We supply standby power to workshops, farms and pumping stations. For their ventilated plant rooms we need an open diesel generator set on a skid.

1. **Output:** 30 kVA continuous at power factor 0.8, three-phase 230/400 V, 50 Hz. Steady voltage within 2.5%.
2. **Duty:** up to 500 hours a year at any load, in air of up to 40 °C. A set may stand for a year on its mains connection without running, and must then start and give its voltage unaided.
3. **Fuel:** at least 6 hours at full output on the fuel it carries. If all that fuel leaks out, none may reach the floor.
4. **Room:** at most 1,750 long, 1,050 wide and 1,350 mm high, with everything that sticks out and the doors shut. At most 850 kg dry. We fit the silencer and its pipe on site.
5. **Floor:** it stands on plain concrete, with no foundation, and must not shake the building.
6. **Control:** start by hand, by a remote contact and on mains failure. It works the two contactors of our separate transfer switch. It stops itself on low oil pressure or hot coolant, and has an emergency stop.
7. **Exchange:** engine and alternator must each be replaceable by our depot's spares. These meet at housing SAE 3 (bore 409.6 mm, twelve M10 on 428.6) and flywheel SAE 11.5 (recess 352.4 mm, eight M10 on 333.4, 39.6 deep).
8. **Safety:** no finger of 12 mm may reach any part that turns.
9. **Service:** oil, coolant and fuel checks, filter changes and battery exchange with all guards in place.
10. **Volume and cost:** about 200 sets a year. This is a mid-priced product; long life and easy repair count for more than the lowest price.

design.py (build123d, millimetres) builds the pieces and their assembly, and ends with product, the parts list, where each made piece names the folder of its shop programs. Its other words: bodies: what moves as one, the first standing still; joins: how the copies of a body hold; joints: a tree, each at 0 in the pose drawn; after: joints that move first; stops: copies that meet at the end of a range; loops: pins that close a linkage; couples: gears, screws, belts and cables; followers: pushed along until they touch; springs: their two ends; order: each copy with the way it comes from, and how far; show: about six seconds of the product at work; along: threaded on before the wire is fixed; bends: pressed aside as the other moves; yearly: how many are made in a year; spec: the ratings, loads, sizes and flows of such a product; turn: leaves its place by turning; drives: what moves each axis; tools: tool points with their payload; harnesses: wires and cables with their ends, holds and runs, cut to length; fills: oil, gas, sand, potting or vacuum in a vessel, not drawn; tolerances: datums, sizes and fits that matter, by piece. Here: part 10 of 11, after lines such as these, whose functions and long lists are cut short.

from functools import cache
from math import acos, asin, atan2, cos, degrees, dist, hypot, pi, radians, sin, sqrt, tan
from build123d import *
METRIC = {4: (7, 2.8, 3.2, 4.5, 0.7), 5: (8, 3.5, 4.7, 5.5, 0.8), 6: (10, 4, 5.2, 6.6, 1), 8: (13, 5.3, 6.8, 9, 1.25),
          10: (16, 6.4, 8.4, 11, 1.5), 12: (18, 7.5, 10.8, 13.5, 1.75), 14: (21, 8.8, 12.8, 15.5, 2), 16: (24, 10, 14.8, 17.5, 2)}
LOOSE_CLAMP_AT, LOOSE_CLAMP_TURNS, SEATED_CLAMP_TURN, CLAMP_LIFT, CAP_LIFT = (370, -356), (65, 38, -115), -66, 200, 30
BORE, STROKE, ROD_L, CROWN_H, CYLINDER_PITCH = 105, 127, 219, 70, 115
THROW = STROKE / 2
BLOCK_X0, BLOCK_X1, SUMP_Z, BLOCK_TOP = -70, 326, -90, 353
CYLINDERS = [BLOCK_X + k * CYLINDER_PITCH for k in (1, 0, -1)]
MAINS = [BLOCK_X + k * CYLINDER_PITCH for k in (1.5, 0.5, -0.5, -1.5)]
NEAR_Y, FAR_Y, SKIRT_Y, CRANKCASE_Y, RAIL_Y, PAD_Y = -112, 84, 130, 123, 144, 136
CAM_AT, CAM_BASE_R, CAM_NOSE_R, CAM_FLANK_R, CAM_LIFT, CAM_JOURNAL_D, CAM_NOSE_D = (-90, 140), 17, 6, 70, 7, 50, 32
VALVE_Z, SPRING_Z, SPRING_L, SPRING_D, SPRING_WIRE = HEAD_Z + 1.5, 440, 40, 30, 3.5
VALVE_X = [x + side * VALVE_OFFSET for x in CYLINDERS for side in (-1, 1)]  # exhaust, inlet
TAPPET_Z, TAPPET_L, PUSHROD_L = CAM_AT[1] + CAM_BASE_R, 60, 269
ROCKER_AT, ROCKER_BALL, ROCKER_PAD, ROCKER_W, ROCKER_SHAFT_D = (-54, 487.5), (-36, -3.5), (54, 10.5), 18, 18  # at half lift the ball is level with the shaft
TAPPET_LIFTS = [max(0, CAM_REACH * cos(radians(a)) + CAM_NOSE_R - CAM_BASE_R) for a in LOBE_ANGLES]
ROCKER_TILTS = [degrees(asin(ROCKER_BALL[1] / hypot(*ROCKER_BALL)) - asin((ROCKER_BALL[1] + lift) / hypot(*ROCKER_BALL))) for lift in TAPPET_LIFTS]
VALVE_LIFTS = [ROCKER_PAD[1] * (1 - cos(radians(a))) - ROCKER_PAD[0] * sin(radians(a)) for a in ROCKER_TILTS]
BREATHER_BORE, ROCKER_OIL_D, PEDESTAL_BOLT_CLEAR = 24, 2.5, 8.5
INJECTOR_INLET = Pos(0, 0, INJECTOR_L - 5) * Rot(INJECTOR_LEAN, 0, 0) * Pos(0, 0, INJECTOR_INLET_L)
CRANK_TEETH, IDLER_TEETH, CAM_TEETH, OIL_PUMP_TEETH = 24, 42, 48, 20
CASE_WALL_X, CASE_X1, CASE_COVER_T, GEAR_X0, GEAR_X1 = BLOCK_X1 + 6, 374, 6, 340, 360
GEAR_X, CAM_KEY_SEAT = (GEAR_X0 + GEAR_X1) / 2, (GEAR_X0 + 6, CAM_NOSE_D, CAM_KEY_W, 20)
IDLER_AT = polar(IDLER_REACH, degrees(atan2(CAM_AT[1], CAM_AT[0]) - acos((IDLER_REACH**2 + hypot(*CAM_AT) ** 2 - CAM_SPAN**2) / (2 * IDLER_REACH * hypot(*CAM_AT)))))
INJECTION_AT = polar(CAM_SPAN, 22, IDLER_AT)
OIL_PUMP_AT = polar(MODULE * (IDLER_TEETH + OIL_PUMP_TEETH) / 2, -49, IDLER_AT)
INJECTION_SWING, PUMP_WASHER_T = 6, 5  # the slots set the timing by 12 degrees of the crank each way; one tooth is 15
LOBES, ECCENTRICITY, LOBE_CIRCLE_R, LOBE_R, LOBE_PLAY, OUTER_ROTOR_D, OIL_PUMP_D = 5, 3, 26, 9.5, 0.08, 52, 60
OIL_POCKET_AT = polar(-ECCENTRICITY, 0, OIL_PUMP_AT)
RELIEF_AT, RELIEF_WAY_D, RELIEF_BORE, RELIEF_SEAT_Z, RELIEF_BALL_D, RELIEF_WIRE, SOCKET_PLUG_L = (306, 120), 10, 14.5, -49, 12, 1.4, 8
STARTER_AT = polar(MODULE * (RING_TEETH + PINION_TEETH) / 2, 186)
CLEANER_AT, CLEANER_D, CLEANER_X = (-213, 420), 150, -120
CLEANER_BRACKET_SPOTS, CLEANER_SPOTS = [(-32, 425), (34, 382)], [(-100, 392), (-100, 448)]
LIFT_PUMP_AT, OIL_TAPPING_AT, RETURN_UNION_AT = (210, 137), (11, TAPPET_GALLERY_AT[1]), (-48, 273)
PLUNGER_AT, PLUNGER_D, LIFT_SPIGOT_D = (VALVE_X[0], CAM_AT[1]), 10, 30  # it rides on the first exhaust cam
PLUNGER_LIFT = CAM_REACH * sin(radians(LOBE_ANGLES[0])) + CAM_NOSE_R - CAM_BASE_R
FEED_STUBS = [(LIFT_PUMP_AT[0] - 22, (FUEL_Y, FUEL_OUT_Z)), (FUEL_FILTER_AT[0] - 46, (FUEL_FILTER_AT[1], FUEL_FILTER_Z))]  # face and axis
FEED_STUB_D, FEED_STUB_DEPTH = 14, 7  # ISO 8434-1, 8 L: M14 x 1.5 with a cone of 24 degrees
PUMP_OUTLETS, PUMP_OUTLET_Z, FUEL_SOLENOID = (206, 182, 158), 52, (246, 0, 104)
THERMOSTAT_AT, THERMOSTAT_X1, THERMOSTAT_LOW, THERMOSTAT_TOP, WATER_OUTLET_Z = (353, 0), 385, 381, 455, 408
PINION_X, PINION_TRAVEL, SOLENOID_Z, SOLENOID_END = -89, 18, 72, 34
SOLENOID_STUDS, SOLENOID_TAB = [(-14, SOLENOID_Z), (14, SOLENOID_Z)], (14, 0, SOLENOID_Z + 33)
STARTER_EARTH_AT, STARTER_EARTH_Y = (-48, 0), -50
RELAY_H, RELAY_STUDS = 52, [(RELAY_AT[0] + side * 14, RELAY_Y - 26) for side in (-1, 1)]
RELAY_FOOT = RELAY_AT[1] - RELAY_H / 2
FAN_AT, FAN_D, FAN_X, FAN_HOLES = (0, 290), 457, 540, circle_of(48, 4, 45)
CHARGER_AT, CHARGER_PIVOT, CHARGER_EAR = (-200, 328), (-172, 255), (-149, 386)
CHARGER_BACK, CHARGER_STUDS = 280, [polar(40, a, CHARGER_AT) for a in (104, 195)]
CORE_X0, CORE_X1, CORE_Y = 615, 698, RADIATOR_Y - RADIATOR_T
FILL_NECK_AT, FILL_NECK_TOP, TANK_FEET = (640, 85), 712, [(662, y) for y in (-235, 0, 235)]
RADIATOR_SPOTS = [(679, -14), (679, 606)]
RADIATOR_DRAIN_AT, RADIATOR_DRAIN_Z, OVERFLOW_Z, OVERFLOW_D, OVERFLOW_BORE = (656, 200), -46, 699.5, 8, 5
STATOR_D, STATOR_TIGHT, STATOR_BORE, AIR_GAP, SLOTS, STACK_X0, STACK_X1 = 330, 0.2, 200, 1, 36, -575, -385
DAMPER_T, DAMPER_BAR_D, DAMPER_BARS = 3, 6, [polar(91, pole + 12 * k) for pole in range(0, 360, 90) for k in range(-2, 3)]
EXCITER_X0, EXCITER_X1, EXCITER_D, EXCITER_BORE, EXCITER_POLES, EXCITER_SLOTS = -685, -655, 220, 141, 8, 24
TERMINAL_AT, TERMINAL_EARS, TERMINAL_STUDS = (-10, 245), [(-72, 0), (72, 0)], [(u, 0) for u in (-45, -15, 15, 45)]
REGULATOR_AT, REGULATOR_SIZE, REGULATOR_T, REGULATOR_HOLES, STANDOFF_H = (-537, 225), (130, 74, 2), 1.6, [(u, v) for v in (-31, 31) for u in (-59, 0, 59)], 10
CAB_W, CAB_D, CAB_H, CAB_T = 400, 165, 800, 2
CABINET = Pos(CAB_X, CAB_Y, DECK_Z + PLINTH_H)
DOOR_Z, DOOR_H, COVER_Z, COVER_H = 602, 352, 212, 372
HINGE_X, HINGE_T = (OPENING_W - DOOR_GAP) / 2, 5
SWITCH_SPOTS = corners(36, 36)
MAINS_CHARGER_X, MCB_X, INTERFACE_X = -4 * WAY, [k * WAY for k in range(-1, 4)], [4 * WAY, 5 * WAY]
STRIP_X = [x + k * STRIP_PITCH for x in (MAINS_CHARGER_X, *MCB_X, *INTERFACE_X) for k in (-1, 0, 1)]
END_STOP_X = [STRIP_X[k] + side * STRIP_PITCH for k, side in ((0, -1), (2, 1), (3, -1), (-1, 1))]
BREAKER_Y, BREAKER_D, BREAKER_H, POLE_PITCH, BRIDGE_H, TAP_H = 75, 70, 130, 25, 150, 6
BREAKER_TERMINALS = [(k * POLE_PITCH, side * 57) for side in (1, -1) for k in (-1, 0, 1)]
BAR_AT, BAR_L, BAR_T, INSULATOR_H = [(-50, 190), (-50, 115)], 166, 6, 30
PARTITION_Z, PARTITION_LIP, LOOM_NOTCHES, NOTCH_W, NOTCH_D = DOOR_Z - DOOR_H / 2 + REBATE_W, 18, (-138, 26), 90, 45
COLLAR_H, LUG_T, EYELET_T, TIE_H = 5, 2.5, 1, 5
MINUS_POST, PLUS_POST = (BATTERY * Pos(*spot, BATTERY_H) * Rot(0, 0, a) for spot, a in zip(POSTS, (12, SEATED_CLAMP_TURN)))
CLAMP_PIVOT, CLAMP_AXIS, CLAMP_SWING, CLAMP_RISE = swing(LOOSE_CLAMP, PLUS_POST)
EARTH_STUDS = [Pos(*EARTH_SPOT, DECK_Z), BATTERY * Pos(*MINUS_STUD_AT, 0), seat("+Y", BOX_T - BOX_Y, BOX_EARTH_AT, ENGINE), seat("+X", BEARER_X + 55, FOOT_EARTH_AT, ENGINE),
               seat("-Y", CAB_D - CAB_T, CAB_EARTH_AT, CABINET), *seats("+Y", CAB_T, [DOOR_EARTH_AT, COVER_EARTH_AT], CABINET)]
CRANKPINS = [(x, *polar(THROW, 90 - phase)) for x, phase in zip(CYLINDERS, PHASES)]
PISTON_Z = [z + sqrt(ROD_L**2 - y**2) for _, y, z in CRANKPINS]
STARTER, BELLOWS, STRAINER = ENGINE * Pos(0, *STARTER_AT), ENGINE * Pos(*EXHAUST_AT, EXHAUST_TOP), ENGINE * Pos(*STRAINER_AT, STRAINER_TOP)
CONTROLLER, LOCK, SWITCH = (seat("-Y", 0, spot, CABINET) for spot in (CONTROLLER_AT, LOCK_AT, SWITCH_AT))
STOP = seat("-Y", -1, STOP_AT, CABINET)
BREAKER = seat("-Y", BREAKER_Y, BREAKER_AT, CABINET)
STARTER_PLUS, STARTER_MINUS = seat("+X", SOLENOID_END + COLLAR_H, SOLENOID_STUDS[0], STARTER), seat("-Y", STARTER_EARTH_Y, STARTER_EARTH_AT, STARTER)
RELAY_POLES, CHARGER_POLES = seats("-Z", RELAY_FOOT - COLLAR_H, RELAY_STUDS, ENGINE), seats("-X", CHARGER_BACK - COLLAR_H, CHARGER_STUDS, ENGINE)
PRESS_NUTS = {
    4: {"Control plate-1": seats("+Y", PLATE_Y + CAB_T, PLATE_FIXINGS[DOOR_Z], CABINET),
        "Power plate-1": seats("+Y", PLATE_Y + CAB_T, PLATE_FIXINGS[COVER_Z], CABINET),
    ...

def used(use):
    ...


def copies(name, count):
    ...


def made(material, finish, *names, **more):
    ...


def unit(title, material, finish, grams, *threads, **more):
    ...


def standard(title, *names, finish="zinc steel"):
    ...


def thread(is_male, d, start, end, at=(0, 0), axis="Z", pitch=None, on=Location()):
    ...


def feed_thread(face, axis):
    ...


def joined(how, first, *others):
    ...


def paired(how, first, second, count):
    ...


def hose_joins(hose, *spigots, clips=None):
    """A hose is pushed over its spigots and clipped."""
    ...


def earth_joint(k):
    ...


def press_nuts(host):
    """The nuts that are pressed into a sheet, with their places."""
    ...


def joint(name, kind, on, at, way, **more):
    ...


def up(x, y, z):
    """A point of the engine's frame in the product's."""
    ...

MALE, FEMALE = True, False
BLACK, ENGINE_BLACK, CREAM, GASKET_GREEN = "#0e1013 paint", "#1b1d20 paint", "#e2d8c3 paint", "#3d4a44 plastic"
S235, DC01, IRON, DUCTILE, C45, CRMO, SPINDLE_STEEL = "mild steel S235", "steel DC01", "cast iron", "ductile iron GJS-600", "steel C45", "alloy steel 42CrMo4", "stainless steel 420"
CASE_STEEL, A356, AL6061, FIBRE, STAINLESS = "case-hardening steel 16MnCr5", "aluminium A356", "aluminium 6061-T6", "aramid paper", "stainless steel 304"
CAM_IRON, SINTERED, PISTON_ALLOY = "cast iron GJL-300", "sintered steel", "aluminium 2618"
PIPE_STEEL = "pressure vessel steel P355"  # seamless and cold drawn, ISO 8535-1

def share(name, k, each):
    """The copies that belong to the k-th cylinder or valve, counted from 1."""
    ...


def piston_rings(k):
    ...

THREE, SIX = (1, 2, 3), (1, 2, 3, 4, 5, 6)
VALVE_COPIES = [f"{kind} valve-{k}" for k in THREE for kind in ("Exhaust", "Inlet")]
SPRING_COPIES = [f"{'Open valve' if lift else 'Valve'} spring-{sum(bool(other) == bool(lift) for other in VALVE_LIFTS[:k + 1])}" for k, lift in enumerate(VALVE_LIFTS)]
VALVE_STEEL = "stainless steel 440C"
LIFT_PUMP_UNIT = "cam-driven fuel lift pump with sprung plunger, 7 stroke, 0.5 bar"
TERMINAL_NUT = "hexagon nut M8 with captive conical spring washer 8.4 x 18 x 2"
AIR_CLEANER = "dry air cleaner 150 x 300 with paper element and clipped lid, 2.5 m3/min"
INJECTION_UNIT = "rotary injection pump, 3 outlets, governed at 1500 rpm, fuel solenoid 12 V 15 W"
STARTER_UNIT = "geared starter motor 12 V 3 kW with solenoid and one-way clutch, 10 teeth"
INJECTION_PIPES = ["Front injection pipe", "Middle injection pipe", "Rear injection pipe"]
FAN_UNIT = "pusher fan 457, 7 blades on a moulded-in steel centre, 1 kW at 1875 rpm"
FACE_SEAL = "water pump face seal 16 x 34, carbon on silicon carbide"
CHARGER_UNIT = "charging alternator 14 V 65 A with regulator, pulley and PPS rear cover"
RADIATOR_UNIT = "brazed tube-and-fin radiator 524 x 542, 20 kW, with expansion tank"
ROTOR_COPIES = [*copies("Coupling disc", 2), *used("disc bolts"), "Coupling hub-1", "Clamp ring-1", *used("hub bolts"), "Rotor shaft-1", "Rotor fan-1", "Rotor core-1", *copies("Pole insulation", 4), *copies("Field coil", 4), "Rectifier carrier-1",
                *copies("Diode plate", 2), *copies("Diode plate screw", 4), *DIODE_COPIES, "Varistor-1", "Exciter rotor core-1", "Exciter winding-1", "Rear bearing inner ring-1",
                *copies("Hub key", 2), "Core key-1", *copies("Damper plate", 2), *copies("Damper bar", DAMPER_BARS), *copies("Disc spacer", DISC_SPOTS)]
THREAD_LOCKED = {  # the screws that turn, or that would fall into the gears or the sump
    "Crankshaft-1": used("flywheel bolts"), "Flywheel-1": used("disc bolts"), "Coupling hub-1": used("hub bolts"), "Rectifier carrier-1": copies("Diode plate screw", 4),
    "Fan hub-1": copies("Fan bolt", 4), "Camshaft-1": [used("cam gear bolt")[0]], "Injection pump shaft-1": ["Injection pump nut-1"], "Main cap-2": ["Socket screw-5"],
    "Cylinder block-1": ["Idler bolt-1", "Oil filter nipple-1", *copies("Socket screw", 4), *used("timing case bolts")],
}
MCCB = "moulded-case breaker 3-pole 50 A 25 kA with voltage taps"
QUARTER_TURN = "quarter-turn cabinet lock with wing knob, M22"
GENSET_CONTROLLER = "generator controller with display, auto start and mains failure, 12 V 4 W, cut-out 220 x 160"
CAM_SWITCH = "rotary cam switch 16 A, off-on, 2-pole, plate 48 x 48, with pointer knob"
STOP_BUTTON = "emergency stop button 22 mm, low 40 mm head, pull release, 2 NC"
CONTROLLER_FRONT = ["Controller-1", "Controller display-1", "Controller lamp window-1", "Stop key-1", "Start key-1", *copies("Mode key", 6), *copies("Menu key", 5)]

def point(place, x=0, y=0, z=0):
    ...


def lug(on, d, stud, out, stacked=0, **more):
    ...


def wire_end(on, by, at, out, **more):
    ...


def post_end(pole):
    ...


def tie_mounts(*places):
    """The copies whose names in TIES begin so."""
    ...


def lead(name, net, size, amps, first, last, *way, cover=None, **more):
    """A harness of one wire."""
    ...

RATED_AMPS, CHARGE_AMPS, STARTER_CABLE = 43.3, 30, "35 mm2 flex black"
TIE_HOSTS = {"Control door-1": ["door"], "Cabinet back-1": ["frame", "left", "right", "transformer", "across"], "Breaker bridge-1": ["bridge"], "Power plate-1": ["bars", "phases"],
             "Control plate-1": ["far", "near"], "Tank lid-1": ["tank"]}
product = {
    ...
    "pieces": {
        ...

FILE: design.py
        **made(IRON, ENGINE_BLACK, "Cylinder block", "Cylinder head", "Sump", "Flywheel housing"),
        **made(IRON, "cast iron", "Main cap", "End main cap", "Rear main cap", "Flywheel", "Valve guide"),
        **made(DUCTILE, "steel", "Crankshaft"),
        **made(CRMO, "steel", "Connecting rod", "Rod cap", "Inlet valve"),
        **made(VALVE_STEEL, "stainless steel", "Exhaust valve"),
        **made(CAM_IRON, "steel", "Camshaft"),
        **made(CRMO, "steel", "Crank gear", "Idler gear", "Cam gear", "Injection pump gear", "Gear washer", "Rocker", "Rocker shaft"),
        **made(C45, "steel", "Ring gear", "Idler hub", "Pushrod", "Spring retainer"),
        **made(FIBRE, GASKET_GREEN, "Sump gasket", "Timing case gasket", "Timing cover gasket", "Injection pump gasket", "Pump gear hatch gasket", "Lift pump gasket"),  # aramid fibre bound with NBR
        **made(CASE_STEEL, "steel", "Piston pin", "Tappet"),
        **made(PISTON_ALLOY, "aluminium", "Piston"),
        **made(AL6061, "aluminium", "Rocker pedestal", "Rocker spacer"),
        **made(A356, "#5c5b57 paint", "Timing case", "Timing cover"),
        **made(A356, ENGINE_BLACK, "Rocker cover"),
        "Head gasket": unit("multi-layer steel head gasket for three bores of 105, with stoppers, beads and FKM coat, 1.5 fitted", "stainless steel", "blackened steel", 500),
        **made(S235, "steel", "Oil feed sleeve", "Rocker oil pipe"),
        **made("spring steel", "blackened steel", "Valve spring", "Open valve spring", "Relief spring"),
        "Core plug": unit("cup core plug 36, DIN 443", "steel", "zinc steel", 14),
        "Cam bore plug": unit("cup core plug 50, DIN 443", "steel", "zinc steel", 34),
        "Rocker shaft plug": unit("cup core plug 12, DIN 443", "steel", "zinc steel", 1),
        "Pump port plug": unit("cup core plug 16, DIN 443", "steel", "zinc steel", 2),
        **{name: unit(f"socket pipe plug M{d} x {pitch}, DIN 906, with sealant", "steel", "blackened steel", grams, thread(MALE, d, 0, -SOCKET_PLUG_L, pitch=pitch))
           for name, d, pitch, grams in (("Oil way plug", 10, 1, 4), ("Gallery plug", 14, 1.5, 8), ("Relief plug", 16, 1.5, 11), ("Suction plug", 22, 1.5, 24))},
        **standard("ISO2338 8x16", "Dowel", finish="steel"),
        **standard("ISO2338 4x10", "Rod dowel", finish="steel"),
        **standard("ORING 150x3", "Housing O-ring", finish="black rubber"),
        "Valve stem seal": unit("valve stem seal 8 x 12 x 16, FKM", "rubber FKM", "black rubber", 2, flexible=True),
        "Exhaust seat insert": unit("valve seat insert 37 x 30 x 7, sintered, 45 degrees", "steel", "steel", 16),
        "Inlet seat insert": unit("valve seat insert 43 x 36 x 7, sintered, 45 degrees", "steel", "steel", 19),
        "Oil control ring": unit("slotted oil control piston ring 105 x 4, split, sprung", "spring steel", "blackened steel", 27, flexible=True),
        "Main shell": unit("main bearing half shell 76 x 80 x 24, aluminium-tin on steel", "steel", "aluminium", 45),
        "Thrust shell": unit("flanged main bearing half shell 76 x 80 x 30.8, aluminium-tin on steel", "steel", "aluminium", 90),
        "Rod shell": unit("big end bearing half shell 63 x 67 x 31, aluminium-tin on steel", "steel", "aluminium", 48),
        "Small end bush": unit("wrapped bronze bush 40 x 44 x 35", "bronze", "bronze", 78),
        "Idler bush": unit("wrapped bronze bush 40 x 44 x 20", "bronze", "bronze", 45),
        "Bore circlip": unit("bore circlip DIN 472 40 x 1.75, groove 42.5 x 1.85", "spring steel", "blackened spring steel", 5),
        "Rocker circlip": unit("shaft circlip DIN 471 18 x 1.2, groove 17 x 1.3", "spring steel", "blackened spring steel", 1.1),
        "Piston ring": unit("piston ring 105 x 2.5, split, sprung", "spring steel", "blackened steel", 26, flexible=True),
        "Rear oil seal": unit("rotary shaft seal 110 x 130 x 10, type AS, FKM", "rubber FKM", "black rubber", 70),
        "Front oil seal": unit("rotary shaft seal 60 x 80 x 10, type AS, FKM", "rubber FKM", "black rubber", 38),
        "Crank gear key": unit("parallel key 12 x 8 x 18, DIN 6885 A", "steel", "steel", 12),
        "Cam gear key": unit("parallel key 10 x 8 x 20, DIN 6885 A", "steel", "steel", 11),
        "Valve collet": unit("valve collet half for an 8 mm stem", "steel", "blackened steel", 3),
        "Adjusting screw": unit("ball-ended tappet screw M8 x 28, hardened", "steel", "blackened steel", 10, thread(MALE, 8, 24, 2)),
        **standard("ISO4017 M14x80", "Main bolt", finish="blackened steel"),
        **standard("ISO4017 M14x120", "Head bolt", finish="blackened steel"),
        **standard("ISO4762 M10x40", "Rod bolt", finish="blackened steel"),
        **standard("ISO4017 M12x30", "Housing bolt"),
        **standard("ISO4017 M12x50", "Idler bolt"),
        **standard("ISO4017 M6x65", "Timing cover through bolt"),
        **standard("ISO4035 M8", "Adjusting nut"),
        **standard("ISO4017 M8x65", "Pedestal bolt"),
        "Rocker cover gasket": unit("O-ring 315 x 2.5, NBR 70", "rubber NBR", "black rubber", 6, flexible=True),
        **made(S235, ENGINE_BLACK, "Near engine foot", "Far engine foot", "Air cleaner bracket", "Pump gear hatch"),
        **made("structural steel S355", ENGINE_BLACK, "Lifting eye"),
        **made(PIPE_STEEL, ENGINE_BLACK, *INJECTION_PIPES, set=True),
        **made(S235, "zinc steel", "Feed pipe"),
        **made("aluminium 5052-H32", "#8b8a84 paint", "Data plate"),
        **made(IRON, ENGINE_BLACK, "Exhaust manifold"),
        **made(A356, ENGINE_BLACK, "Inlet manifold"),
        **made(A356, ENGINE_BLACK, "Thermostat housing"),
        **made(AL6061, ENGINE_BLACK, "Water outlet"),
        **made(STAINLESS, "stainless steel", "Exhaust gasket", "Bellows gasket"),
        **made(FIBRE, GASKET_GREEN, "Inlet gasket", "Thermostat gasket", "Water outlet gasket", "Water pump gasket"),
        "Hose tail": unit("hose tail 12, M12 x 1.5, with sealant", "brass", "brass", 18, thread(MALE, 12, 0, -9, pitch=1.5)),
        "Bypass hose": unit("coolant hose 12 x 19", "rubber EPDM", "black rubber", 8, flexible=True),
        **dict.fromkeys(("Bypass hose clip", "Fuel hose clip"), unit("worm-drive hose clip 12-22, DIN 3017", "stainless steel", "stainless steel", 16)),
        "Feed clip spacer": unit("steel spacer sleeve 9 x 16 x 12", "steel", "zinc steel", 13),
        **{name: unit(f"braided push-on leak-off hose 3.4 x 7, {length} long", "rubber NBR", "black rubber", length / 25, flexible=True)
           for name, length in (("Pump return hose", 340), ("Injector link hose", 100), ("Leak-off hose", 480))},
        "Exhaust bellows": unit("exhaust bellows DN 50 with square flange and socket, 140 long", "stainless steel 304", "stainless steel", 1500),
        "Air cleaner": unit(AIR_CLEANER, "PP", "black plastic", 900, *[thread(FEMALE, 8, CLEANER_X, CLEANER_X - 14, spot, "X") for spot in CLEANER_SPOTS]),
        "Air filter element": unit(AIR_CLEANER, "paper", "#d9b765 paint", 400),
        "Air cleaner lid": unit(AIR_CLEANER, "PP", "black plastic", 180),
        "Intake hose": unit("moulded air hose 50 x 58", "rubber EPDM", "black rubber", 480, flexible=True),
        "Intake hose clip": unit("worm-drive hose clip 50-70, DIN 3017", "stainless steel", "stainless steel", 28),
        "Breather hose": unit("push-on breather hose 11 x 17", "rubber NBR", "black rubber", 50, flexible=True),
        "Breather valve": unit("crankcase breather with gauze oil separator and pressure regulating diaphragm, M24 x 2", "PA6", "black plastic", 45, thread(MALE, BREATHER_BORE, 0, -10, pitch=2)),
        "Filter hose": unit("fuel hose 8 x 14, ISO 19013, 190 long", "rubber NBR", "black rubber", 26, flexible=True),
        "Suction hose": unit("fuel hose 8 x 14, ISO 19013, 1270 long", "rubber NBR", "black rubber", 170, flexible=True),
        "Return hose": unit("fuel hose 8 x 14, ISO 19013, 950 long", "rubber NBR", "black rubber", 130, flexible=True),
        "Oil filler cap": unit("oil filler cap M30 x 2 with seal", "PA6", "black plastic", 25, thread(MALE, 30, 0, -10, pitch=2)),
        "Oil filter": unit("spin-on oil filter 93 x 140, M20 x 1.5, sealing ring 62 x 71", "steel", ENGINE_BLACK, 600, thread(FEMALE, 20, 3, 19, pitch=1.5)),
        "Oil filter nipple": unit("threaded filter nipple M20 x 1.5 x 30 with hexagon socket", "steel", "zinc steel", 40, thread(MALE, 20, -13, 17, pitch=1.5)),
        "Dipstick": unit("oil dipstick 270 with spring blade 5 x 0.6 and rubber plug 10", "spring steel", "yellow plastic", 30),  # its blade bends
        **made(S235, "steel", "Suction pipe", "Oil strainer", "Strainer stay"),
        **made(DC01, "steel", "Strainer screen"),
        **made(IRON, "cast iron", "Oil pump"),
        **made(CRMO, "steel", "Oil pump gear", "Oil pump shaft", "Thrust plate"),
        **made(SINTERED, "steel", "Inner pump rotor", "Outer pump rotor"),
        **standard("BALL 12", "Relief ball", finish="steel"),  # the oil lifts it against its spring; it has no joint
        **standard("ISO4762 M6x16", "Socket screw", finish="blackened steel"),
        "Oil pressure sender": unit("oil pressure sender 12 V, 0 to 10 bar, M12 x 1.5", "steel", "zinc steel", 50, thread(MALE, 12, 0, -9, pitch=1.5)),
        "Coolant temperature sender": unit("coolant temperature sender 12 V, 40 to 120 C, M12 x 1.5", "brass", "zinc steel", 45, thread(MALE, 12, 0, -9, pitch=1.5)),
        "Speed pickup": unit("magnetic speed pickup M16 x 1.5 with lock nut", "stainless steel", "stainless steel", 80, thread(MALE, 16, 0, -30, pitch=1.5)),
        "Coolant heater": unit("core-plug coolant heater 36, 230 V 500 W with thermostat and thermal fuse", "brass", "brass", 220),
        "Lift pump": unit(LIFT_PUMP_UNIT, "aluminium", "#85837d paint", 550, feed_thread(*FEED_STUBS[0])),
        "Lift pump plunger": unit(LIFT_PUMP_UNIT, "steel", "steel", 36),
        "Cutting ring": unit("cutting ring 8 L, ISO 8434-1", "steel", "zinc steel", 1.5),
        "Feed union nut": unit("union nut 8 L, M14 x 1.5, ISO 8434-1", "steel", "zinc steel", 15, thread(FEMALE, FEED_STUB_D, -8, 0, pitch=1.5)),
        "Fuel filter": unit("fuel filter with head and water drain, 5 micron", "aluminium", ENGINE_BLACK, 800, feed_thread(*FEED_STUBS[1])),
        "Return union": unit("fuel return union with check valve, 8 mm tail and mounting stud M12 x 1.5", "steel", "zinc steel", 150, thread(MALE, 12, NEAR_Y - 5, NEAR_Y + 4, RETURN_UNION_AT, "Y", 1.5)),
        "Injection pump": unit(INJECTION_UNIT, "aluminium", ENGINE_BLACK, 5500,
                               *[thread(MALE, 12, PUMP_OUTLET_Z, PUMP_OUTLET_Z - 12, (x, 0), pitch=1.5) for x in PUMP_OUTLETS]),
        "Injection pump shaft": unit(INJECTION_UNIT, "steel", "steel", 280, thread(MALE, 14, GEAR_X1 - 1, GEAR_X1 + PUMP_WASHER_T + 15, axis="X")),
        "Injector": unit("flanged diesel injector 17 mm, 290 bar", "steel", "blackened steel", 220, thread(MALE, 12, 0, -10, pitch=1.5, on=INJECTOR_INLET)),
        "Union nut": unit("union nut M12 x 1.5 for 6 mm injection pipe, ISO 2974", "steel", "zinc steel", 20, thread(FEMALE, 12, -9, 0, pitch=1.5)),
        "Nozzle washer": unit("copper nozzle sealing washer 7.2 x 15 x 1.5", "copper", "copper", 1.8),
        "Thermostat": unit("wax thermostat 46, opens at 82 C", "brass", "brass", 70),
        "Starter motor": unit(STARTER_UNIT, "steel", "aluminium", 6400, thread(MALE, 8, STARTER_EARTH_Y, STARTER_EARTH_Y - 13, STARTER_EARTH_AT, "Y")),
        "Starter solenoid cap": unit(STARTER_UNIT, "bakelite", "black plastic", 150, thread(MALE, 8, SOLENOID_END + COLLAR_H, SOLENOID_END + 23, SOLENOID_STUDS[0], "X")),
        "Starter shaft": unit(STARTER_UNIT, "steel", "steel", 85),
        "Starter pinion": unit(STARTER_UNIT, "steel", "steel", 90),
        "Start relay": unit("start relay 12 V 100 A, coil 10 W", "steel", "zinc steel", 320, *[thread(MALE, 6, RELAY_FOOT - COLLAR_H, RELAY_FOOT - 15, spot) for spot in RELAY_STUDS]),
        **standard("ISO4017 M8x25", "Exhaust bolt", finish="blackened steel"),
        **standard("ISO4032 M14", "Injection pump nut"),
        "Pump gear washer": unit("heavy washer 15 x 40 x 5, DIN 6340, hardened", "steel", "blackened steel", 42),
        **standard("ISO7089 M8", "Injection pump washer"),
        "Fuel line clip": unit("rubber-lined P-clip 14, DIN 3016, for M6", "steel", "black rubber", 8),
        **standard("ISO4017 M8x80", "Thermostat housing bolt"),
        **standard("ISO4762 M10x30", "Starter screw"),
        **made(C45, ENGINE_BLACK, "Crank pulley"),
        **made(AL6061, "aluminium", "Fan pulley", "Fan spacer"),
        **made(CRMO, ENGINE_BLACK, "Pulley washer"),
        **made(S235, ENGINE_BLACK, "Pivot bracket", "Tension strap", "Near radiator arm", "Far radiator arm"),
        **made(DC01, ENGINE_BLACK, "Near radiator side", "Far radiator side", "Fan shroud", "Radiator grille", "Near fan guard", "Far fan guard", "Guard back", "Guard hood", "Underguard", "Belt guard", "Hose stay"),
        "Pulley key": unit("parallel key 12 x 8 x 40, DIN 6885 A", "steel", "steel", 28),
        **made(IRON, ENGINE_BLACK, "Water pump"),
        **made(SPINDLE_STEEL, "stainless steel", "Water pump shaft"),
        **made(STAINLESS, "stainless steel", "Impeller"),
        **made(S235, "zinc steel", "Pump inlet spigot", "Bypass spigot"),
        **made(C45, "blackened steel", "Fan hub"),
        "Face seal": unit(FACE_SEAL, "stainless steel", "stainless steel", 22),
        "Face seal seat": unit(FACE_SEAL, "stainless steel", "stainless steel", 14),
        **standard("BEARING 6203", "Pump bearing inner ring", "Pump bearing outer ring", finish="steel"),
        "Radiator fan": unit(FAN_UNIT, "PA6-GF30", "black plastic", 750),
        "Fan centre": unit(FAN_UNIT, "steel", "zinc steel", 380),
        "Charging alternator": unit(CHARGER_UNIT, "steel", "aluminium", 3800, thread(FEMALE, 8, THERMOSTAT_X1, THERMOSTAT_X1 - 14, CHARGER_EAR, "X")),
        "Charging alternator cover": unit(CHARGER_UNIT, "PPS-GF40", "black plastic", 300, *[thread(MALE, 6, CHARGER_BACK - COLLAR_H, CHARGER_BACK - 18, spot, "X") for spot in CHARGER_STUDS]),
        "Charging alternator pulley": unit(CHARGER_UNIT, "steel", "zinc steel", 750),
        "V-belt": unit("V-belt A, 13 x 8, inside length 1210", "rubber", "black rubber", 130, flexible=True),

        "Radiator": unit(RADIATOR_UNIT, "aluminium", ENGINE_BLACK, 8500, *[thread(FEMALE, 8, side * CORE_Y, side * (CORE_Y - 15), spot, "Y") for side in (-1, 1) for spot in RADIATOR_SPOTS],
                         thread(FEMALE, 16, RADIATOR_DRAIN_Z, RADIATOR_DRAIN_Z + 10, RADIATOR_DRAIN_AT, pitch=1.5)),
        "Overflow hose": unit("coolant hose 4.7 x 8, 910 long", "rubber EPDM", "black rubber", 36, flexible=True),
        "Injection pipe clip": unit("rubber-lined P-clip 6, DIN 3016, for M6", "steel", "black rubber", 5),
        "Pipe clip": unit("rubber-lined P-clip 8, DIN 3016, for M8", "steel", "black rubber", 7),
        "Expansion tank": unit(RADIATOR_UNIT, "aluminium", "#3a3d40 paint", 1400, thread(MALE, 40, FILL_NECK_TOP, FILL_NECK_TOP - 9, FILL_NECK_AT, pitch=3)),
        "Radiator cap": unit("radiator screw cap M40 x 3, opens at 1 bar", "steel", "blackened steel", 80, thread(FEMALE, 40, -8, 0, pitch=3)),
        "Top hose": unit("moulded coolant hose 44 x 52", "rubber EPDM", "black rubber", 260, flexible=True),
        "Bottom hose": unit("moulded coolant hose 38 x 46", "rubber EPDM", "black rubber", 380, flexible=True),
        "Top hose clip": unit("worm-drive hose clip 40-60, DIN 3017", "stainless steel", "stainless steel", 26),
        "Bottom hose clip": unit("worm-drive hose clip 32-50, DIN 3017", "stainless steel", "stainless steel", 24),
        "Hose support clip": unit("rubber-lined P-clip 52, DIN 3016", "steel", "black rubber", 35),
        **standard("ISO4017 M16x40", "Pulley bolt"),
        "Lock washer": unit("wedge lock washer pair M16, DIN 25201, 17 x 25.4 x 3.4", "steel", "zinc steel", 7),
        **standard("ISO4017 M8x110", "Fan bolt"),
        **standard("ISO4017 M10x60", "Pivot bolt"),
        **standard("ISO7040 M10", "Radiator arm nut"),
        **standard("ISO4017 M8x100", "Guard back bolt"),
        "Guard spacer": unit("steel spacer sleeve 9 x 16 x 22", "steel", "zinc steel", 24),
        **made("structural steel S355", "steel", "Coupling disc", "Clamp ring"),
        **made(C45, "steel", "Coupling hub", "Rotor shaft"),
        **made(A356, "aluminium", "Rotor fan"),
        **made("electrical steel M400-50A", "steel", "Rotor core", "Stator core", "Exciter rotor core", "Exciter stator core"),
        **made("insulation winding", "#e6dcc0 plastic", "Pole insulation", "Exciter pole insulation"),
        **made("copper winding", "copper", "Field coil", "Stator winding", "Exciter winding", "Exciter coil"),
        **made("G10 laminate", "#9aa86a plastic", "Rectifier carrier", "Slot wedge"),
        **made("aluminium 5052-H32", "aluminium", "Diode plate", "Damper plate", "Damper bar"),
        **made(IRON, ENGINE_BLACK, "Alternator adaptor", "Rear bracket"),
        **made(S235, ENGINE_BLACK, "Stator barrel", "Barrel ring", "Alternator foot", "Lifting lug"),
        **made(DC01, ENGINE_BLACK, "Air screen", "End screen", "End band", "Terminal box", "Terminal box end", "Terminal box lid"),
        **made("FR4", "green plastic", "Regulator board"),
        "Hub key": unit("parallel key 16 x 10 x 40, DIN 6885 A", "steel", "steel", 46),
        "Core key": unit("parallel key 18 x 11 x 100, DIN 6885 A", "steel", "steel", 150),
        **{name: unit(f"stud diode 25 A 1200 V, M6, {pole} on the stud", "copper", "zinc steel", 12, thread(MALE, 6, 0, -10)) for name, pole in (("Forward diode", "cathode"), ("Reverse diode", "anode"))},
        "Varistor": unit("disc varistor 20 mm, 320 V, with eyelets for M5", "ceramic", "blue plastic", 7),
        "Terminal block": unit("machine terminal block, 4 studs M6, 690 V 63 A", "BMC", "#6b3a24 plastic", 190, *[thread(MALE, 6, 18, 36, spot) for spot in TERMINAL_STUDS]),
        "Lead grommet": unit("grommet strip for 6 mm plate, silicone, 215 long", "silicone", "black rubber", 6, flexible=True),
        "Disc spacer": unit("hardened spacer sleeve 10.5 x 18 x 6", "steel", "blackened steel", 8),
        "Regulator standoff": unit("hexagon standoff M4 x 10, male-female", "brass", "brass", 3, thread(MALE, 4, 0, -5), thread(FEMALE, 4, STANDOFF_H, STANDOFF_H - 7.5)),
        **standard("BEARING 6309", "Rear bearing inner ring", "Rear bearing outer ring", finish="steel"),
        **standard("ORING 100x3", "Bearing O-ring", finish="black rubber"),
        "Wave washer": unit("wave spring washer 89 x 99 x 0.6 for ball bearings, 4.5 high when free", "spring steel", "blackened spring steel", 7, flexible=True),
        **standard("ISO7045 M5x16", "Diode plate screw"),
        **made(S235, CREAM, "Left plinth cheek", "Right plinth cheek", "Plinth front", "Plinth back"),
        **made(DC01, CREAM, "Cabinet shell", "Cabinet back", "Rebate frame", "Partition", "Control door", "Power cover"),
        **made("galvanised steel DX51D", "zinc steel", "Gland plate", "Control plate", "Power plate", "Breaker bridge"),
        **made("aluminium 5052-H32", "#8b8a84 paint", "Legend plate"),
        **made("aluminium 5052-H32", "#b4b2aa paint", "Small legend plate"),
        **made("copper ETP", "copper", "Copper bar"),
        "Conduit gland": unit("conduit fitting M32 x 1.5 for 34 mm corrugated conduit", "PA6", "black plastic", 25, thread(MALE, 32, 0, -11, pitch=1.5)),
        "Gland nut": unit("lock nut M32 x 1.5", "PA6", "black plastic", 5, thread(FEMALE, 32, 0, 5, pitch=1.5)),
        "Cable gland": unit("cable gland M20 x 1.5 for 7 to 13 mm", "PA6", "black plastic", 9, thread(MALE, 20, 0, -9, pitch=1.5)),
        "Cable gland nut": unit("lock nut M20 x 1.5", "PA6", "black plastic", 2, thread(FEMALE, 20, 0, 5, pitch=1.5)),
        **dict.fromkeys(("Door seal", "Cover seal", "Lid seal"), unit("self-adhesive EPDM foam tape 9 x 3", "foam", "black rubber", 6, flexible=True)),
        "Edge trim": unit("self-gripping edge trim with steel clips, for 1 to 2 mm sheet, 170 long", "PVC", "black plastic", 6, flexible=True),
        **standard("STUD M6x20", "Plate stud"),
        "Spacer sleeve": unit("spacer sleeve 6.4 x 12 x 8", "steel", "zinc steel", 5),
        "DIN rail": unit("DIN rail 35 x 7.5, slotted, 220 long", "steel", "zinc steel", 72),
        "Wiring duct": unit("slotted wiring duct 30 x 60, 220 long", "PVC", "grey plastic", 42),
        "Duct lid": unit("lid for wiring duct 30, 220 long", "PVC", "grey plastic", 17),
        "Battery charger": unit("rail battery charger 230 V to 13.8 V 5 A 70 W", "PC", "dark grey plastic", 350),
        "Miniature breaker": unit("miniature circuit breaker 1-pole C6 6 kA", "PA6", "white plastic", 110),
        "Control relay": unit("interface relay 12 V 16 A with socket and diode", "PA6", "#3b62a8 plastic", 60),
        "Rail terminal": unit("feed-through rail terminal 4 mm2 32 A", "PA6", "grey plastic", 9),
        "Rail end stop": unit("snap-on end stop for DIN rail 35, 6 wide", "PA6", "dark grey plastic", 6),
        "Main breaker": unit(MCCB, "BMC", "dark grey plastic", 750, *[thread(FEMALE, 6, 25, 10, spot) for spot in BREAKER_TERMINALS]),
        "Breaker toggle": unit(MCCB, "PA6", "grey plastic", 8),
        "Current transformer": unit("current transformer 60/5 A 1.5 VA, window 21", "PC", "black plastic", 220),
        "Bar insulator": unit("standoff insulator 20 x 30, stud M5, insert M6, 690 V", "BMC", "#a5301f plastic", 25, thread(MALE, 5, 0, -7), thread(FEMALE, 6, INSULATOR_H, INSULATOR_H - 11)),
        "Cover screw": unit("panel screw M5 x 22 with slotted plastic head", "steel", "black plastic", 6, thread(MALE, 5, 0, -22)),
        **dict.fromkeys(("Fixed hinge leaf", "Door hinge leaf"), unit("surface hinge 40 x 40, die-cast zinc, 180 degrees", "zinc", "#8d8f92 paint", 25)),
        "Lock body": unit(QUARTER_TURN, "zinc", "black plastic", 35, thread(MALE, 22, 0, -16, pitch=1.5)),
        "Lock nut": unit(QUARTER_TURN, "steel", "zinc steel", 10, thread(FEMALE, 22, 0, 5, pitch=1.5)),
        "Lock knob": unit(QUARTER_TURN, "PA6", "black plastic", 20),
        "Lock tongue": unit(QUARTER_TURN, "steel", "zinc steel", 25),
        "Controller": unit(GENSET_CONTROLLER, "PC", "#30353b plastic", 700),
        "Controller display": unit(GENSET_CONTROLLER, "glass", "#5b6160 plastic", 8),
        "Controller lamp window": unit(GENSET_CONTROLLER, "PC", "#d4d4cf plastic", 2),
        "Stop key": unit(GENSET_CONTROLLER, "PC", "#d0504a plastic", 0.3),
        "Start key": unit(GENSET_CONTROLLER, "PC", "#2f8a68 plastic", 0.3),
        **dict.fromkeys(("Mode key", "Menu key"), unit(GENSET_CONTROLLER, "PC", "#c4c7ca plastic", 0.2)),
        "Controller clip": unit(GENSET_CONTROLLER, "PA6", "black plastic", 4),
        "Control switch plate": unit(CAM_SWITCH, "ABS", "#55565a plastic", 9),
        "Control switch body": unit(CAM_SWITCH, "PA6", "black plastic", 60, *[thread(FEMALE, 4, -CAB_T, -14, spot) for spot in SWITCH_SPOTS]),
        "Control switch knob": unit(CAM_SWITCH, "PA6", "black plastic", 8),
        "Emergency stop disc": unit("emergency stop backing disc 56, yellow", "PC", "yellow plastic", 3),
        "Emergency stop body": unit(STOP_BUTTON, "PA6", "black plastic", 14, thread(MALE, 22, -13, -0.5, pitch=1.5)),
        "Emergency stop head": unit(STOP_BUTTON, "PA6", "red plastic", 14),
        "Emergency stop contacts": unit(STOP_BUTTON, "PA6", "grey plastic", 28),
        "Emergency stop nut": unit(STOP_BUTTON, "PA6", "grey plastic", 4, thread(FEMALE, 22, 0, 5, pitch=1.5)),
        **standard("ISO7045 M4x12", "Switch screw", finish="blackened steel"),
        **standard("ISO4762 M4x70", "Breaker screw"),
        **standard("ISO4762 M6x12", "Breaker terminal screw"),
        **standard("ISO10642 M5x10", "Hinge screw"),
        **standard("CLINCH M4", "Panel press nut"),
        **standard("CLINCH M5", "Small press nut"),
        **standard("CLINCH M6", "Press nut"),
        "Loom clip": unit("rubber-lined P-clip 10, DIN 3016, for M6", "steel", "black rubber", 6),
        "Loom fuse": unit("sealed blade fuse holder with leads and ear, fuse 10 A 32 V", "PA6", "black plastic", 14),
        "Tie mount": unit("self-adhesive cable tie mount 25 x 25", "PA6", "black plastic", 1.4),
        **standard("ISO4017 M6x12", "Loom bolt", finish="blackened steel"),
        **dict.fromkeys(("Earth nut", "Stud nut"), unit(TERMINAL_NUT, "steel", "zinc steel", 5, thread(FEMALE, 8, 0, METRIC[8][2]))),
        "M8 spring washer": unit(TERMINAL_NUT, "spring steel", "zinc steel", 3.1),
        "M6 spring washer": unit("conical spring washer 6.4 x 14 x 1.5, DIN 6796", "spring steel", "zinc steel", 1.4),
    },
    "bodies": {
        "frame": ["Drip floor-1"],
        "plus clamp": ["Plus post clamp-1", "Plus clamp cover-1"],
        "post cap": ["Post cap-1"],
        "crank": ["Crankshaft-1", "Flywheel-1", "Ring gear-1", *used("flywheel bolts"), "Crank gear-1", "Crank gear key-1", "Crank pulley-1", "Pulley key-1", "Pulley washer-1", "Lock washer-1",
                  "Pulley bolt-1", *ROTOR_COPIES],
        **{f"rod {k}": [f"Connecting rod-{k}", f"Rod cap-{k}", f"Small end bush-{k}", *share("Rod shell", k, 2), *share("Rod bolt", k, 2), *share("Rod dowel", k, 2)] for k in THREE},
        **{f"piston {k}": [f"Piston-{k}", f"Piston pin-{k}", *share("Bore circlip", k, 2), *piston_rings(k)] for k in THREE},
        "idler": ["Idler gear-1", "Idler bush-1"],
        "camshaft": ["Camshaft-1", "Cam gear-1", "Cam gear key-1", "Gear washer-1", used("cam gear bolt")[0]],
        **{f"tappet {k}": [f"Tappet-{k}", f"Pushrod-{k}"] for k in SIX},
        "lift pump": ["Lift pump plunger-1"],
        **{f"rocker {k}": [f"Rocker-{k}", f"Adjusting screw-{k}", f"Adjusting nut-{k}"] for k in SIX},
        **{f"valve {k}": [VALVE_COPIES[k - 1], f"Spring retainer-{k}", *share("Valve collet", k, 2)] for k in SIX},
        "injection pump": ["Injection pump shaft-1", "Injection pump gear-1", "Pump gear washer-1", "Injection pump nut-1"],
        "oil pump": ["Oil pump shaft-1", "Oil pump gear-1", "Inner pump rotor-1"],
        "outer rotor": ["Outer pump rotor-1"],
        "starter": ["Starter shaft-1"],
        "pinion": ["Starter pinion-1"],
        "fan": ["Water pump shaft-1", "Impeller-1", "Face seal seat-1", *copies("Pump bearing inner ring", 2), "Fan hub-1", "Fan pulley-1", "Fan spacer-1", "Radiator fan-1", "Fan centre-1", *copies("Fan bolt", 4)],
        "charging alternator": ["Charging alternator pulley-1"],
        "door": ["Control door-1", *press_nuts("Control door-1"), "Legend plate-1", "Small legend plate-1", *copies("Door hinge leaf", 2), *copies("Hinge screw", 4), "Lock body-1", "Lock nut-1", *CONTROLLER_FRONT, *copies("Controller clip", 4),
                 "Control switch plate-1", "Control switch body-1", *copies("Switch screw", 4), "Emergency stop disc-1", "Emergency stop body-1", "Emergency stop contacts-1", "Emergency stop nut-1",
                 "Earth stud-6", *earth_joint(6)[1], *tie_mounts("door")],
        "lock": ["Lock knob-1", "Lock tongue-1"],
        "control switch": ["Control switch knob-1"],
        "emergency stop": ["Emergency stop head-1"],
        "breaker": ["Breaker toggle-1"],
    },
    "joins": [
        *joined("weld", "Drip floor-1", *copies("Side rail", 2), *copies("End plate", 2), "Crossmember-1", "Tank shell-1"),
        *joined("weld", "Side rail-1", "Gusset-1", "Gusset-2", *share("Deck stay", 1, 2), "Front deck-1", "Crossmember-1", *copies("End plate", 2)),
        *joined("weld", "Side rail-2", "Gusset-3", "Gusset-4", *share("Deck stay", 2, 2), "Rear deck-1", "Crossmember-1", *copies("End plate", 2)),
        *joined("weld", "Front deck-1", "Bearer-1", *share("Deck stay", 1, 2), *copies("Weld nut", 8), *copies("End plate", 2)),
        *joined("weld", "Rear deck-1", "Bearer-1", *share("Deck stay", 2, 2), "Earth stud-1", *copies("End plate", 2)),
        *joined("weld", "Tank shell-1", *copies("Tank end", 2), "Tank baffle-1", "Tank lid-1"),
        *joined("weld", "Tank lid-1", *copies("Tank end", 2), "Filler neck-1", *copies("Tank boss", 3)),
        *paired("weld", "Drain boss", "Tank end", 2), ["Tank boss-4", "Drip floor-1", "weld"],
        *[[nut, host, "weld"] for nut, host in zip(copies("Mount weld nut", 4), ("Front deck-1", "Rear deck-1", "Bearer-1", "Bearer-1"))],
        ["Earth stud-2", "Battery tray-1", "weld"],
        ["Minus post clamp-1", "Battery-1", "clamp"], ["Plus clamp cover-1", "Plus post clamp-1", "press"],
        *joined("press", "Cylinder block-1", "Core plug-1", "Pump port plug-1", "Cam bore plug-1"), ["Core plug-2", "Cylinder head-1", "press"], ["Idler bush-1", "Idler gear-1", "press"],
        ["Ring gear-1", "Flywheel-1", "press"],  # shrunk on at 200 C
        ["Rear oil seal-1", "Flywheel housing-1", "press"], ["Front oil seal-1", "Timing cover-1", "press"],
        *paired("press", "Small end bush", "Connecting rod", 3),
        *[join for k in THREE for join in joined("press", f"Connecting rod-{k}", *share("Rod dowel", k, 2))],
        *joined("press", "Cylinder block-1", *copies("Dowel", 6)),
        *joined("press", "Cylinder head-1", *copies("Valve guide", 6), *copies("Exhaust seat insert", 3), *copies("Inlet seat insert", 3)),
        *paired("press", "Valve stem seal", "Valve guide", 6),
        *joined("press", "Rocker shaft-1", *copies("Rocker shaft plug", 2)), ["Rocker oil pipe-1", "Oil feed sleeve-1", "braze"],
        *[join for k in THREE for join in joined("snap", f"Piston-{k}", *share("Bore circlip", k, 2), *piston_rings(k))],
        *joined("snap", "Rocker shaft-1", *copies("Rocker circlip", 2)),
        *paired("rests", "Pushrod", "Tappet", 6),
        ["Data plate-1", "Cylinder block-1", "glue"],
        *joined("press", "Cylinder block-1", "Dipstick-1", "Coolant heater-1"),  # a hand pulls the dipstick's rubber plug
        *joined("press", "Oil pump shaft-1", "Inner pump rotor-1", "Oil pump gear-1"),
        *joined("braze", "Oil strainer-1", "Suction pipe-1", "Strainer screen-1", "Strainer stay-1"), ["Suction pipe-1", "Cylinder block-1", "glue"],  # anaerobic sealant
        *joined("press", "Water pump-1", "Pump inlet spigot-1", "Bypass spigot-1", "Face seal-1", *copies("Pump bearing outer ring", 2)), ["Bore circlip-7", "Water pump-1", "snap"],
        *joined("press", "Water pump shaft-1", "Impeller-1", "Face seal seat-1", *copies("Pump bearing inner ring", 2), "Fan hub-1"),
        *hose_joins("Intake hose", "Air cleaner-1", "Inlet manifold-1"),
        *joined("press", "Breather hose-1", "Breather valve-1", "Hose tail-1"),
        *joined("crimp", "Feed pipe-1", *copies("Cutting ring", 2)),
        *hose_joins("Filter hose", "Fuel filter-1", "Injection pump-1", clips=share("Fuel hose clip", 1, 2)),
        *hose_joins("Suction hose", "Lift pump-1", "Dip tube-1", clips=share("Fuel hose clip", 2, 2)),
        *hose_joins("Return hose", "Return union-1", "Dip tube-2", clips=share("Fuel hose clip", 3, 2)),
        *joined("press", "Pump return hose-1", "Injection pump-1", "Injector-1"), *joined("press", "Leak-off hose-1", "Injector-3", "Return union-1"),
        *[[f"Injector link hose-{k}", f"Injector-{k + step}", "press"] for k in (1, 2) for step in (0, 1)],
        *hose_joins("Bypass hose", "Hose tail-2", "Bypass spigot-1"),
        *[[nut, host, "press"] for hosts in PRESS_NUTS.values() for host in hosts for nut in press_nuts(host)],
        ["Hose stay-1", "Guard hood-1", "weld"], *joined("weld", "Near fan guard-1", *share("Weld nut", 5, 2)),
        ["Expansion tank-1", "Radiator-1", "weld"], ["Overflow hose-1", "Expansion tank-1", "press"],
        *hose_joins("Top hose", "Water outlet-1", "Radiator-1"),
        *hose_joins("Bottom hose", "Pump inlet spigot-1", "Radiator-1"),
        *joined("press", "Rotor shaft-1", "Coupling hub-1", "Rotor fan-1", "Rotor core-1", "Rectifier carrier-1", "Exciter rotor core-1", "Rear bearing inner ring-1"),
        ["Stator core-1", "Stator barrel-1", "press"], ["Exciter stator core-1", "Rear bracket-1", "press"],
        *[[bar, plate, "weld"] for bar in copies("Damper bar", DAMPER_BARS) for plate in copies("Damper plate", 2)],
        *joined("glue", "Rotor core-1", *copies("Pole insulation", 4)), *paired("glue", "Field coil", "Pole insulation", 4),  # varnish
        *joined("glue", "Exciter stator core-1", *copies("Exciter pole insulation", EXCITER_POLES)), *paired("glue", "Exciter coil", "Exciter pole insulation", EXCITER_POLES),
        *joined("glue", "Stator core-1", "Stator winding-1", *copies("Slot wedge", SLOTS)), ["Exciter winding-1", "Exciter rotor core-1", "glue"],
        *joined("weld", "Stator barrel-1", *copies("Barrel ring", 2), "Alternator foot-1", "Lifting lug-1", "Terminal box-1", "Terminal box end-1"),
        ["Lead grommet-1", "Stator barrel-1", "clamp"], ["Terminal box end-1", "Terminal box-1", "weld"], ["End band-1", "End screen-1", "weld"],
        *joined("weld", "Plinth front-1", "Left plinth cheek-1", "Right plinth cheek-1"),
        *joined("weld", "Plinth back-1", "Left plinth cheek-1", "Right plinth cheek-1"),
        *joined("weld", "Cabinet shell-1", "Cabinet back-1", "Rebate frame-1", "Partition-1"), *joined("clamp", "Partition-1", *copies("Edge trim", LOOM_NOTCHES)),
        *joined("glue", "Rebate frame-1", "Door seal-1", "Cover seal-1"), *joined("glue", "Terminal box lid-1", *copies("Lid seal", 2)),
        *joined("press", "Cabinet back-1", *copies("Plate stud", 8)),
        *joined("snap", "DIN rail-1", "Battery charger-1", *copies("Miniature breaker", MCB_X), *copies("Control relay", INTERFACE_X)),
        *joined("snap", "DIN rail-2", *copies("Rail terminal", STRIP_X), *copies("Rail end stop", END_STOP_X)),
        *joined("glue", "Control door-1", "Legend plate-1", "Small legend plate-1"), ["Legend plate-2", "Power cover-1", "glue"],
        *paired("snap", "Duct lid", "Wiring duct", 2),
        *[[f"Earth stud-{k}", host, "weld"] for k, host in ((3, "Terminal box-1"), (4, "Alternator foot-1"), (5, "Cabinet back-1"), (6, "Control door-1"), (7, "Power cover-1"))],
        *[[mount, host, "glue"] for host, places in TIE_HOSTS.items() for mount in tie_mounts(*places)],
        *[[screw, host, "glue"] for host, screws in THREAD_LOCKED.items() for screw in screws],  # thread lock of medium strength, which a spanner undoes
    ],
    "joints": [
        joint("post cap", "turn-slide", "frame", PLUS_POST.position + (0, 40, 0), "+Z", range={"slide": [0, CAP_LIFT], "turn": [0, 180]}, after={"post cap.slide": CAP_LIFT}, loose=True),
        joint("plus clamp", "turn-slide", "frame", CLAMP_PIVOT, "+Z", about=CLAMP_AXIS, range={"slide": [0, CLAMP_LIFT], "turn": [0, CLAMP_SWING]}, after={"plus clamp.slide": CLAMP_LIFT}, loose=True),
        joint("crank", "hinge", "frame", up(MAINS[1], 0, 0), "-X"),
        *[joint(f"rod {k}", "hinge", "crank", up(*pin), "-X") for k, pin in zip(THREE, CRANKPINS)],
        *[joint(f"piston {k}", "slide", "frame", up(x, 0, z), "+Z", range=[ROD_L - THROW - z, ROD_L + THROW - z]) for k, x, z in zip(THREE, CYLINDERS, PISTON_Z)],
        joint("idler", "hinge", "frame", up(GEAR_X, *IDLER_AT), "-X"),
        joint("camshaft", "hinge", "frame", up(MAINS[1], *CAM_AT), "-X"),
        *[joint(f"tappet {k}", "slide", "frame", up(x, CAM_AT[0], TAPPET_Z + 35), "+Z", range=[-lift, CAM_LIFT - lift]) for k, x, lift in zip(SIX, VALVE_X, TAPPET_LIFTS)],
        joint("lift pump", "slide", "frame", up(PLUNGER_AT[0], -PAD_Y, PLUNGER_AT[1]), "-Y", range=[-PLUNGER_LIFT, CAM_LIFT - PLUNGER_LIFT]),
        *[joint(f"rocker {k}", "hinge", "frame", up(x, *ROCKER_AT), "-X", range=[tilt, 11.3 + tilt]) for k, x, tilt in zip(SIX, VALVE_X, ROCKER_TILTS)],
        *[joint(f"valve {k}", "slide", "frame", up(x, 0, SPRING_Z - 10), "-Z", range=[-lift, 10.8 - lift]) for k, x, lift in zip(SIX, VALVE_X, VALVE_LIFTS)],
        joint("injection pump", "hinge", "frame", up(BLOCK_X1 - 20, *INJECTION_AT), "-X"),
        joint("oil pump", "hinge", "frame", up(BLOCK_X1, *OIL_PUMP_AT), "-X"),
        joint("outer rotor", "hinge", "frame", up(BLOCK_X1, *OIL_POCKET_AT), "-X"),
        joint("starter", "hinge", "frame", up(BLOCK_X0 + 20, *STARTER_AT), "+X"),
        joint("pinion", "slide", "starter", up(PINION_X, *STARTER_AT), "-X", range=[0, PINION_TRAVEL]),  # it turns the ring gear 12 to 1 only while it is out, so the two have no couple
        joint("fan", "hinge", "frame", up(390, *FAN_AT), "-X"),
        joint("charging alternator", "hinge", "frame", up(390, *CHARGER_AT), "-X"),
        joint("door", "hinge", "frame", (CABINET * Pos(HINGE_X, -HINGE_T, DOOR_Z)).position, "+Z", range=[0, 180], after={"lock": 90}, holds_by="hand"),
        joint("lock", "hinge", "door", LOCK.position, "-Y", range=[0, 90], holds_by=["Lock knob-1", "Lock body-1"]),
        joint("control switch", "hinge", "door", SWITCH.position, "+Y", range=[0, 60], holds_by=["Control switch knob-1", "Control switch body-1"]),
        joint("emergency stop", "slide", "door", STOP.position, "+Y", range=[0, 5], holds_by=["Emergency stop head-1", "Emergency stop body-1"]),
        joint("breaker", "hinge", "frame", (BREAKER * Pos(0, 0, BREAKER_D - 15)).position, "-X", range=[0, 30], holds_by=["Breaker toggle-1", "Main breaker-1"]),
    ],
    "stops": [
        {"joint": "pinion", "at": 0, "between": ["Starter pinion-1", "Starter motor-1"]},
        {"joint": "pinion", "at": PINION_TRAVEL, "between": ["Starter pinion-1", "Starter shaft-1"]},
        {"joint": "door", "at": 0, "between": ["Control door-1", "Door seal-1"]},
        {"joint": "door", "at": 180, "between": ["Door hinge leaf-1", "Fixed hinge leaf-1"]},
    ],
    "loops": [
        *[{"between": [f"rod {k}", f"piston {k}"], "at": up(x, 0, z), "axis": [1, 0, 0]} for k, x, z in zip(THREE, CYLINDERS, PISTON_Z)],
    ],
    "couples": [
        {"follows": "idler", "drive": "crank", "ratio": -CRANK_TEETH / IDLER_TEETH, "between": ["Idler gear-1", "Crank gear-1"]},
        {"follows": "camshaft", "drive": "idler", "ratio": -IDLER_TEETH / CAM_TEETH, "between": ["Cam gear-1", "Idler gear-1"]},
        {"follows": "injection pump", "drive": "idler", "ratio": -IDLER_TEETH / CAM_TEETH, "between": ["Injection pump gear-1", "Idler gear-1"]},
        {"follows": "oil pump", "drive": "idler", "ratio": -IDLER_TEETH / OIL_PUMP_TEETH, "between": ["Oil pump gear-1", "Idler gear-1"]},
        {"follows": "outer rotor", "drive": "oil pump", "ratio": LOBES / (LOBES + 1), "between": ["Outer pump rotor-1", "Inner pump rotor-1"]},
        {"follows": "fan", "drive": "crank", "between": ["Fan pulley-1", "Crank pulley-1"], "belt": "V-belt-1"},
        {"follows": "charging alternator", "drive": "crank", "between": ["Charging alternator pulley-1", "Crank pulley-1"], "belt": "V-belt-1"},
    ],
    "followers": [
        *[{"joint": f"tappet {k}", "between": [f"Tappet-{k}", "Camshaft-1"], "toward": -1} for k in SIX],
        {"joint": "lift pump", "between": ["Lift pump plunger-1", "Camshaft-1"], "toward": -1},
        *[{"joint": f"rocker {k}", "between": [f"Adjusting screw-{k}", f"Pushrod-{k}"], "toward": -1} for k in SIX],
        *[{"joint": f"valve {k}", "between": [VALVE_COPIES[k - 1], f"Rocker-{k}"], "toward": -1} for k in SIX],
    ],
    "bends": [["Door seal-1", "Control door-1"]],
    "springs": [
        *[{"copy": spring, "from": ["frame", up(x, 0, SPRING_Z)], "to": [f"valve {k}", up(x, 0, SPRING_Z + SPRING_L - lift)]} for k, spring, x, lift in zip(SIX, SPRING_COPIES, VALVE_X, VALVE_LIFTS)],
    ],
    # Supplies: the alternator gives 230/400 V, 43.3 A, through the power conduit and three current transformers to the main breaker.
    # The battery gives 12 V, 400 A for seconds, through the plus clamp and its lead to the starter's stud; the charging alternator feeds that stud with 30 A.
    # The engine loom takes 5 A from that stud through a fuse to the cabinet's terminals, and joins them to the start relay (1 A),
    # the coolant temperature sender and the charging alternator's field. The start relay works the starter's solenoid.
    # The far side loom reaches the fuel solenoid (1.3 A), the speed pickup, the oil pressure sender, the fuel gauge and the coolant heater.
    # The fuel relay also flashes the exciter's field at every start (12 V, 0.45 A), through the power conduit and the closed contacts of a relay on the regulator.
    # That alone gives half of the rated voltage, with no residual magnetism; the regulator takes over from a sixth, and its relay then parts both leads from the battery.
    # The emergency stop cuts the feed of the fuel and start outputs; the controller stops the engine when the main gallery falls from its 4 bar to 1.
    # The installer brings the mains to terminals 1 to 3 (230 V, 2.6 A for heater and charger), and takes the load from the breaker and the bars.
    # Terminals 19 to 21 sense the three phases of the mains; 22 to 24 take the remote start and work the transfer switch's two contactors.
    "harnesses": [
        lead("Starter plus", "B+", STARTER_CABLE, CHARGE_AMPS, lug("Starter solenoid cap-1", 8, STARTER_PLUS, (0, -1, -0.4)), post_end("Plus"),
             520, [46, -252, 490], [58, -258, 440], [93, -278, 410], [180, -325, 396], [244, -325, 354], [306, -329, 284]),
        lead("Starter minus", "0V", STARTER_CABLE, CHARGE_AMPS, lug("Starter motor-1", 8, STARTER_MINUS, (0.3, 0, -1)), lug("Earth stud-2", 8, EARTH_STUDS[1], "+X", 2),
             580, [-10, -282, 396], [49, -325, 394], [105, -273, 394], [150, -222, 394], [200, -205, 360], [225, -185, 260]),
        lead("Battery minus", "0V", STARTER_CABLE, CHARGE_AMPS, post_end("Minus"), lug("Earth stud-2", 8, EARTH_STUDS[1], "-X", 1), 475, [-80, -280, 394], [-55, -205, 355], [20, -185, 240], [110, -170, 184]),
        lead("Solenoid lead", "CRANK", "4 mm2 black", 10, lug("Start relay-1", 6, RELAY_POLES[0], (1, 1, 0)), wire_end("Starter solenoid cap-1", "spade 6.3", point(STARTER, *SOLENOID_TAB), "-X"), 135, [-90, -204, 574]),
        {"name": "Relay feed",
         "ends": {"plus": lug("Starter solenoid cap-1", 8, STARTER_PLUS, "+Z", 2), "relay": lug("Start relay-1", 6, RELAY_POLES[1], "+X")},
         "holds": {"sleeve": {"at": [8, -210, 582], "along": [-0.6, 0, -0.8]}},
         "runs": [["plus", 130, [46, -208, 590], [33, -208, 615], "sleeve"], {"via": ["sleeve", 110, [-30, -222, 568], "relay"], "cover": "sleeve"}],
         "wires": [["B+", "plus.1", "relay.1", "4 mm2 red", 10]]},
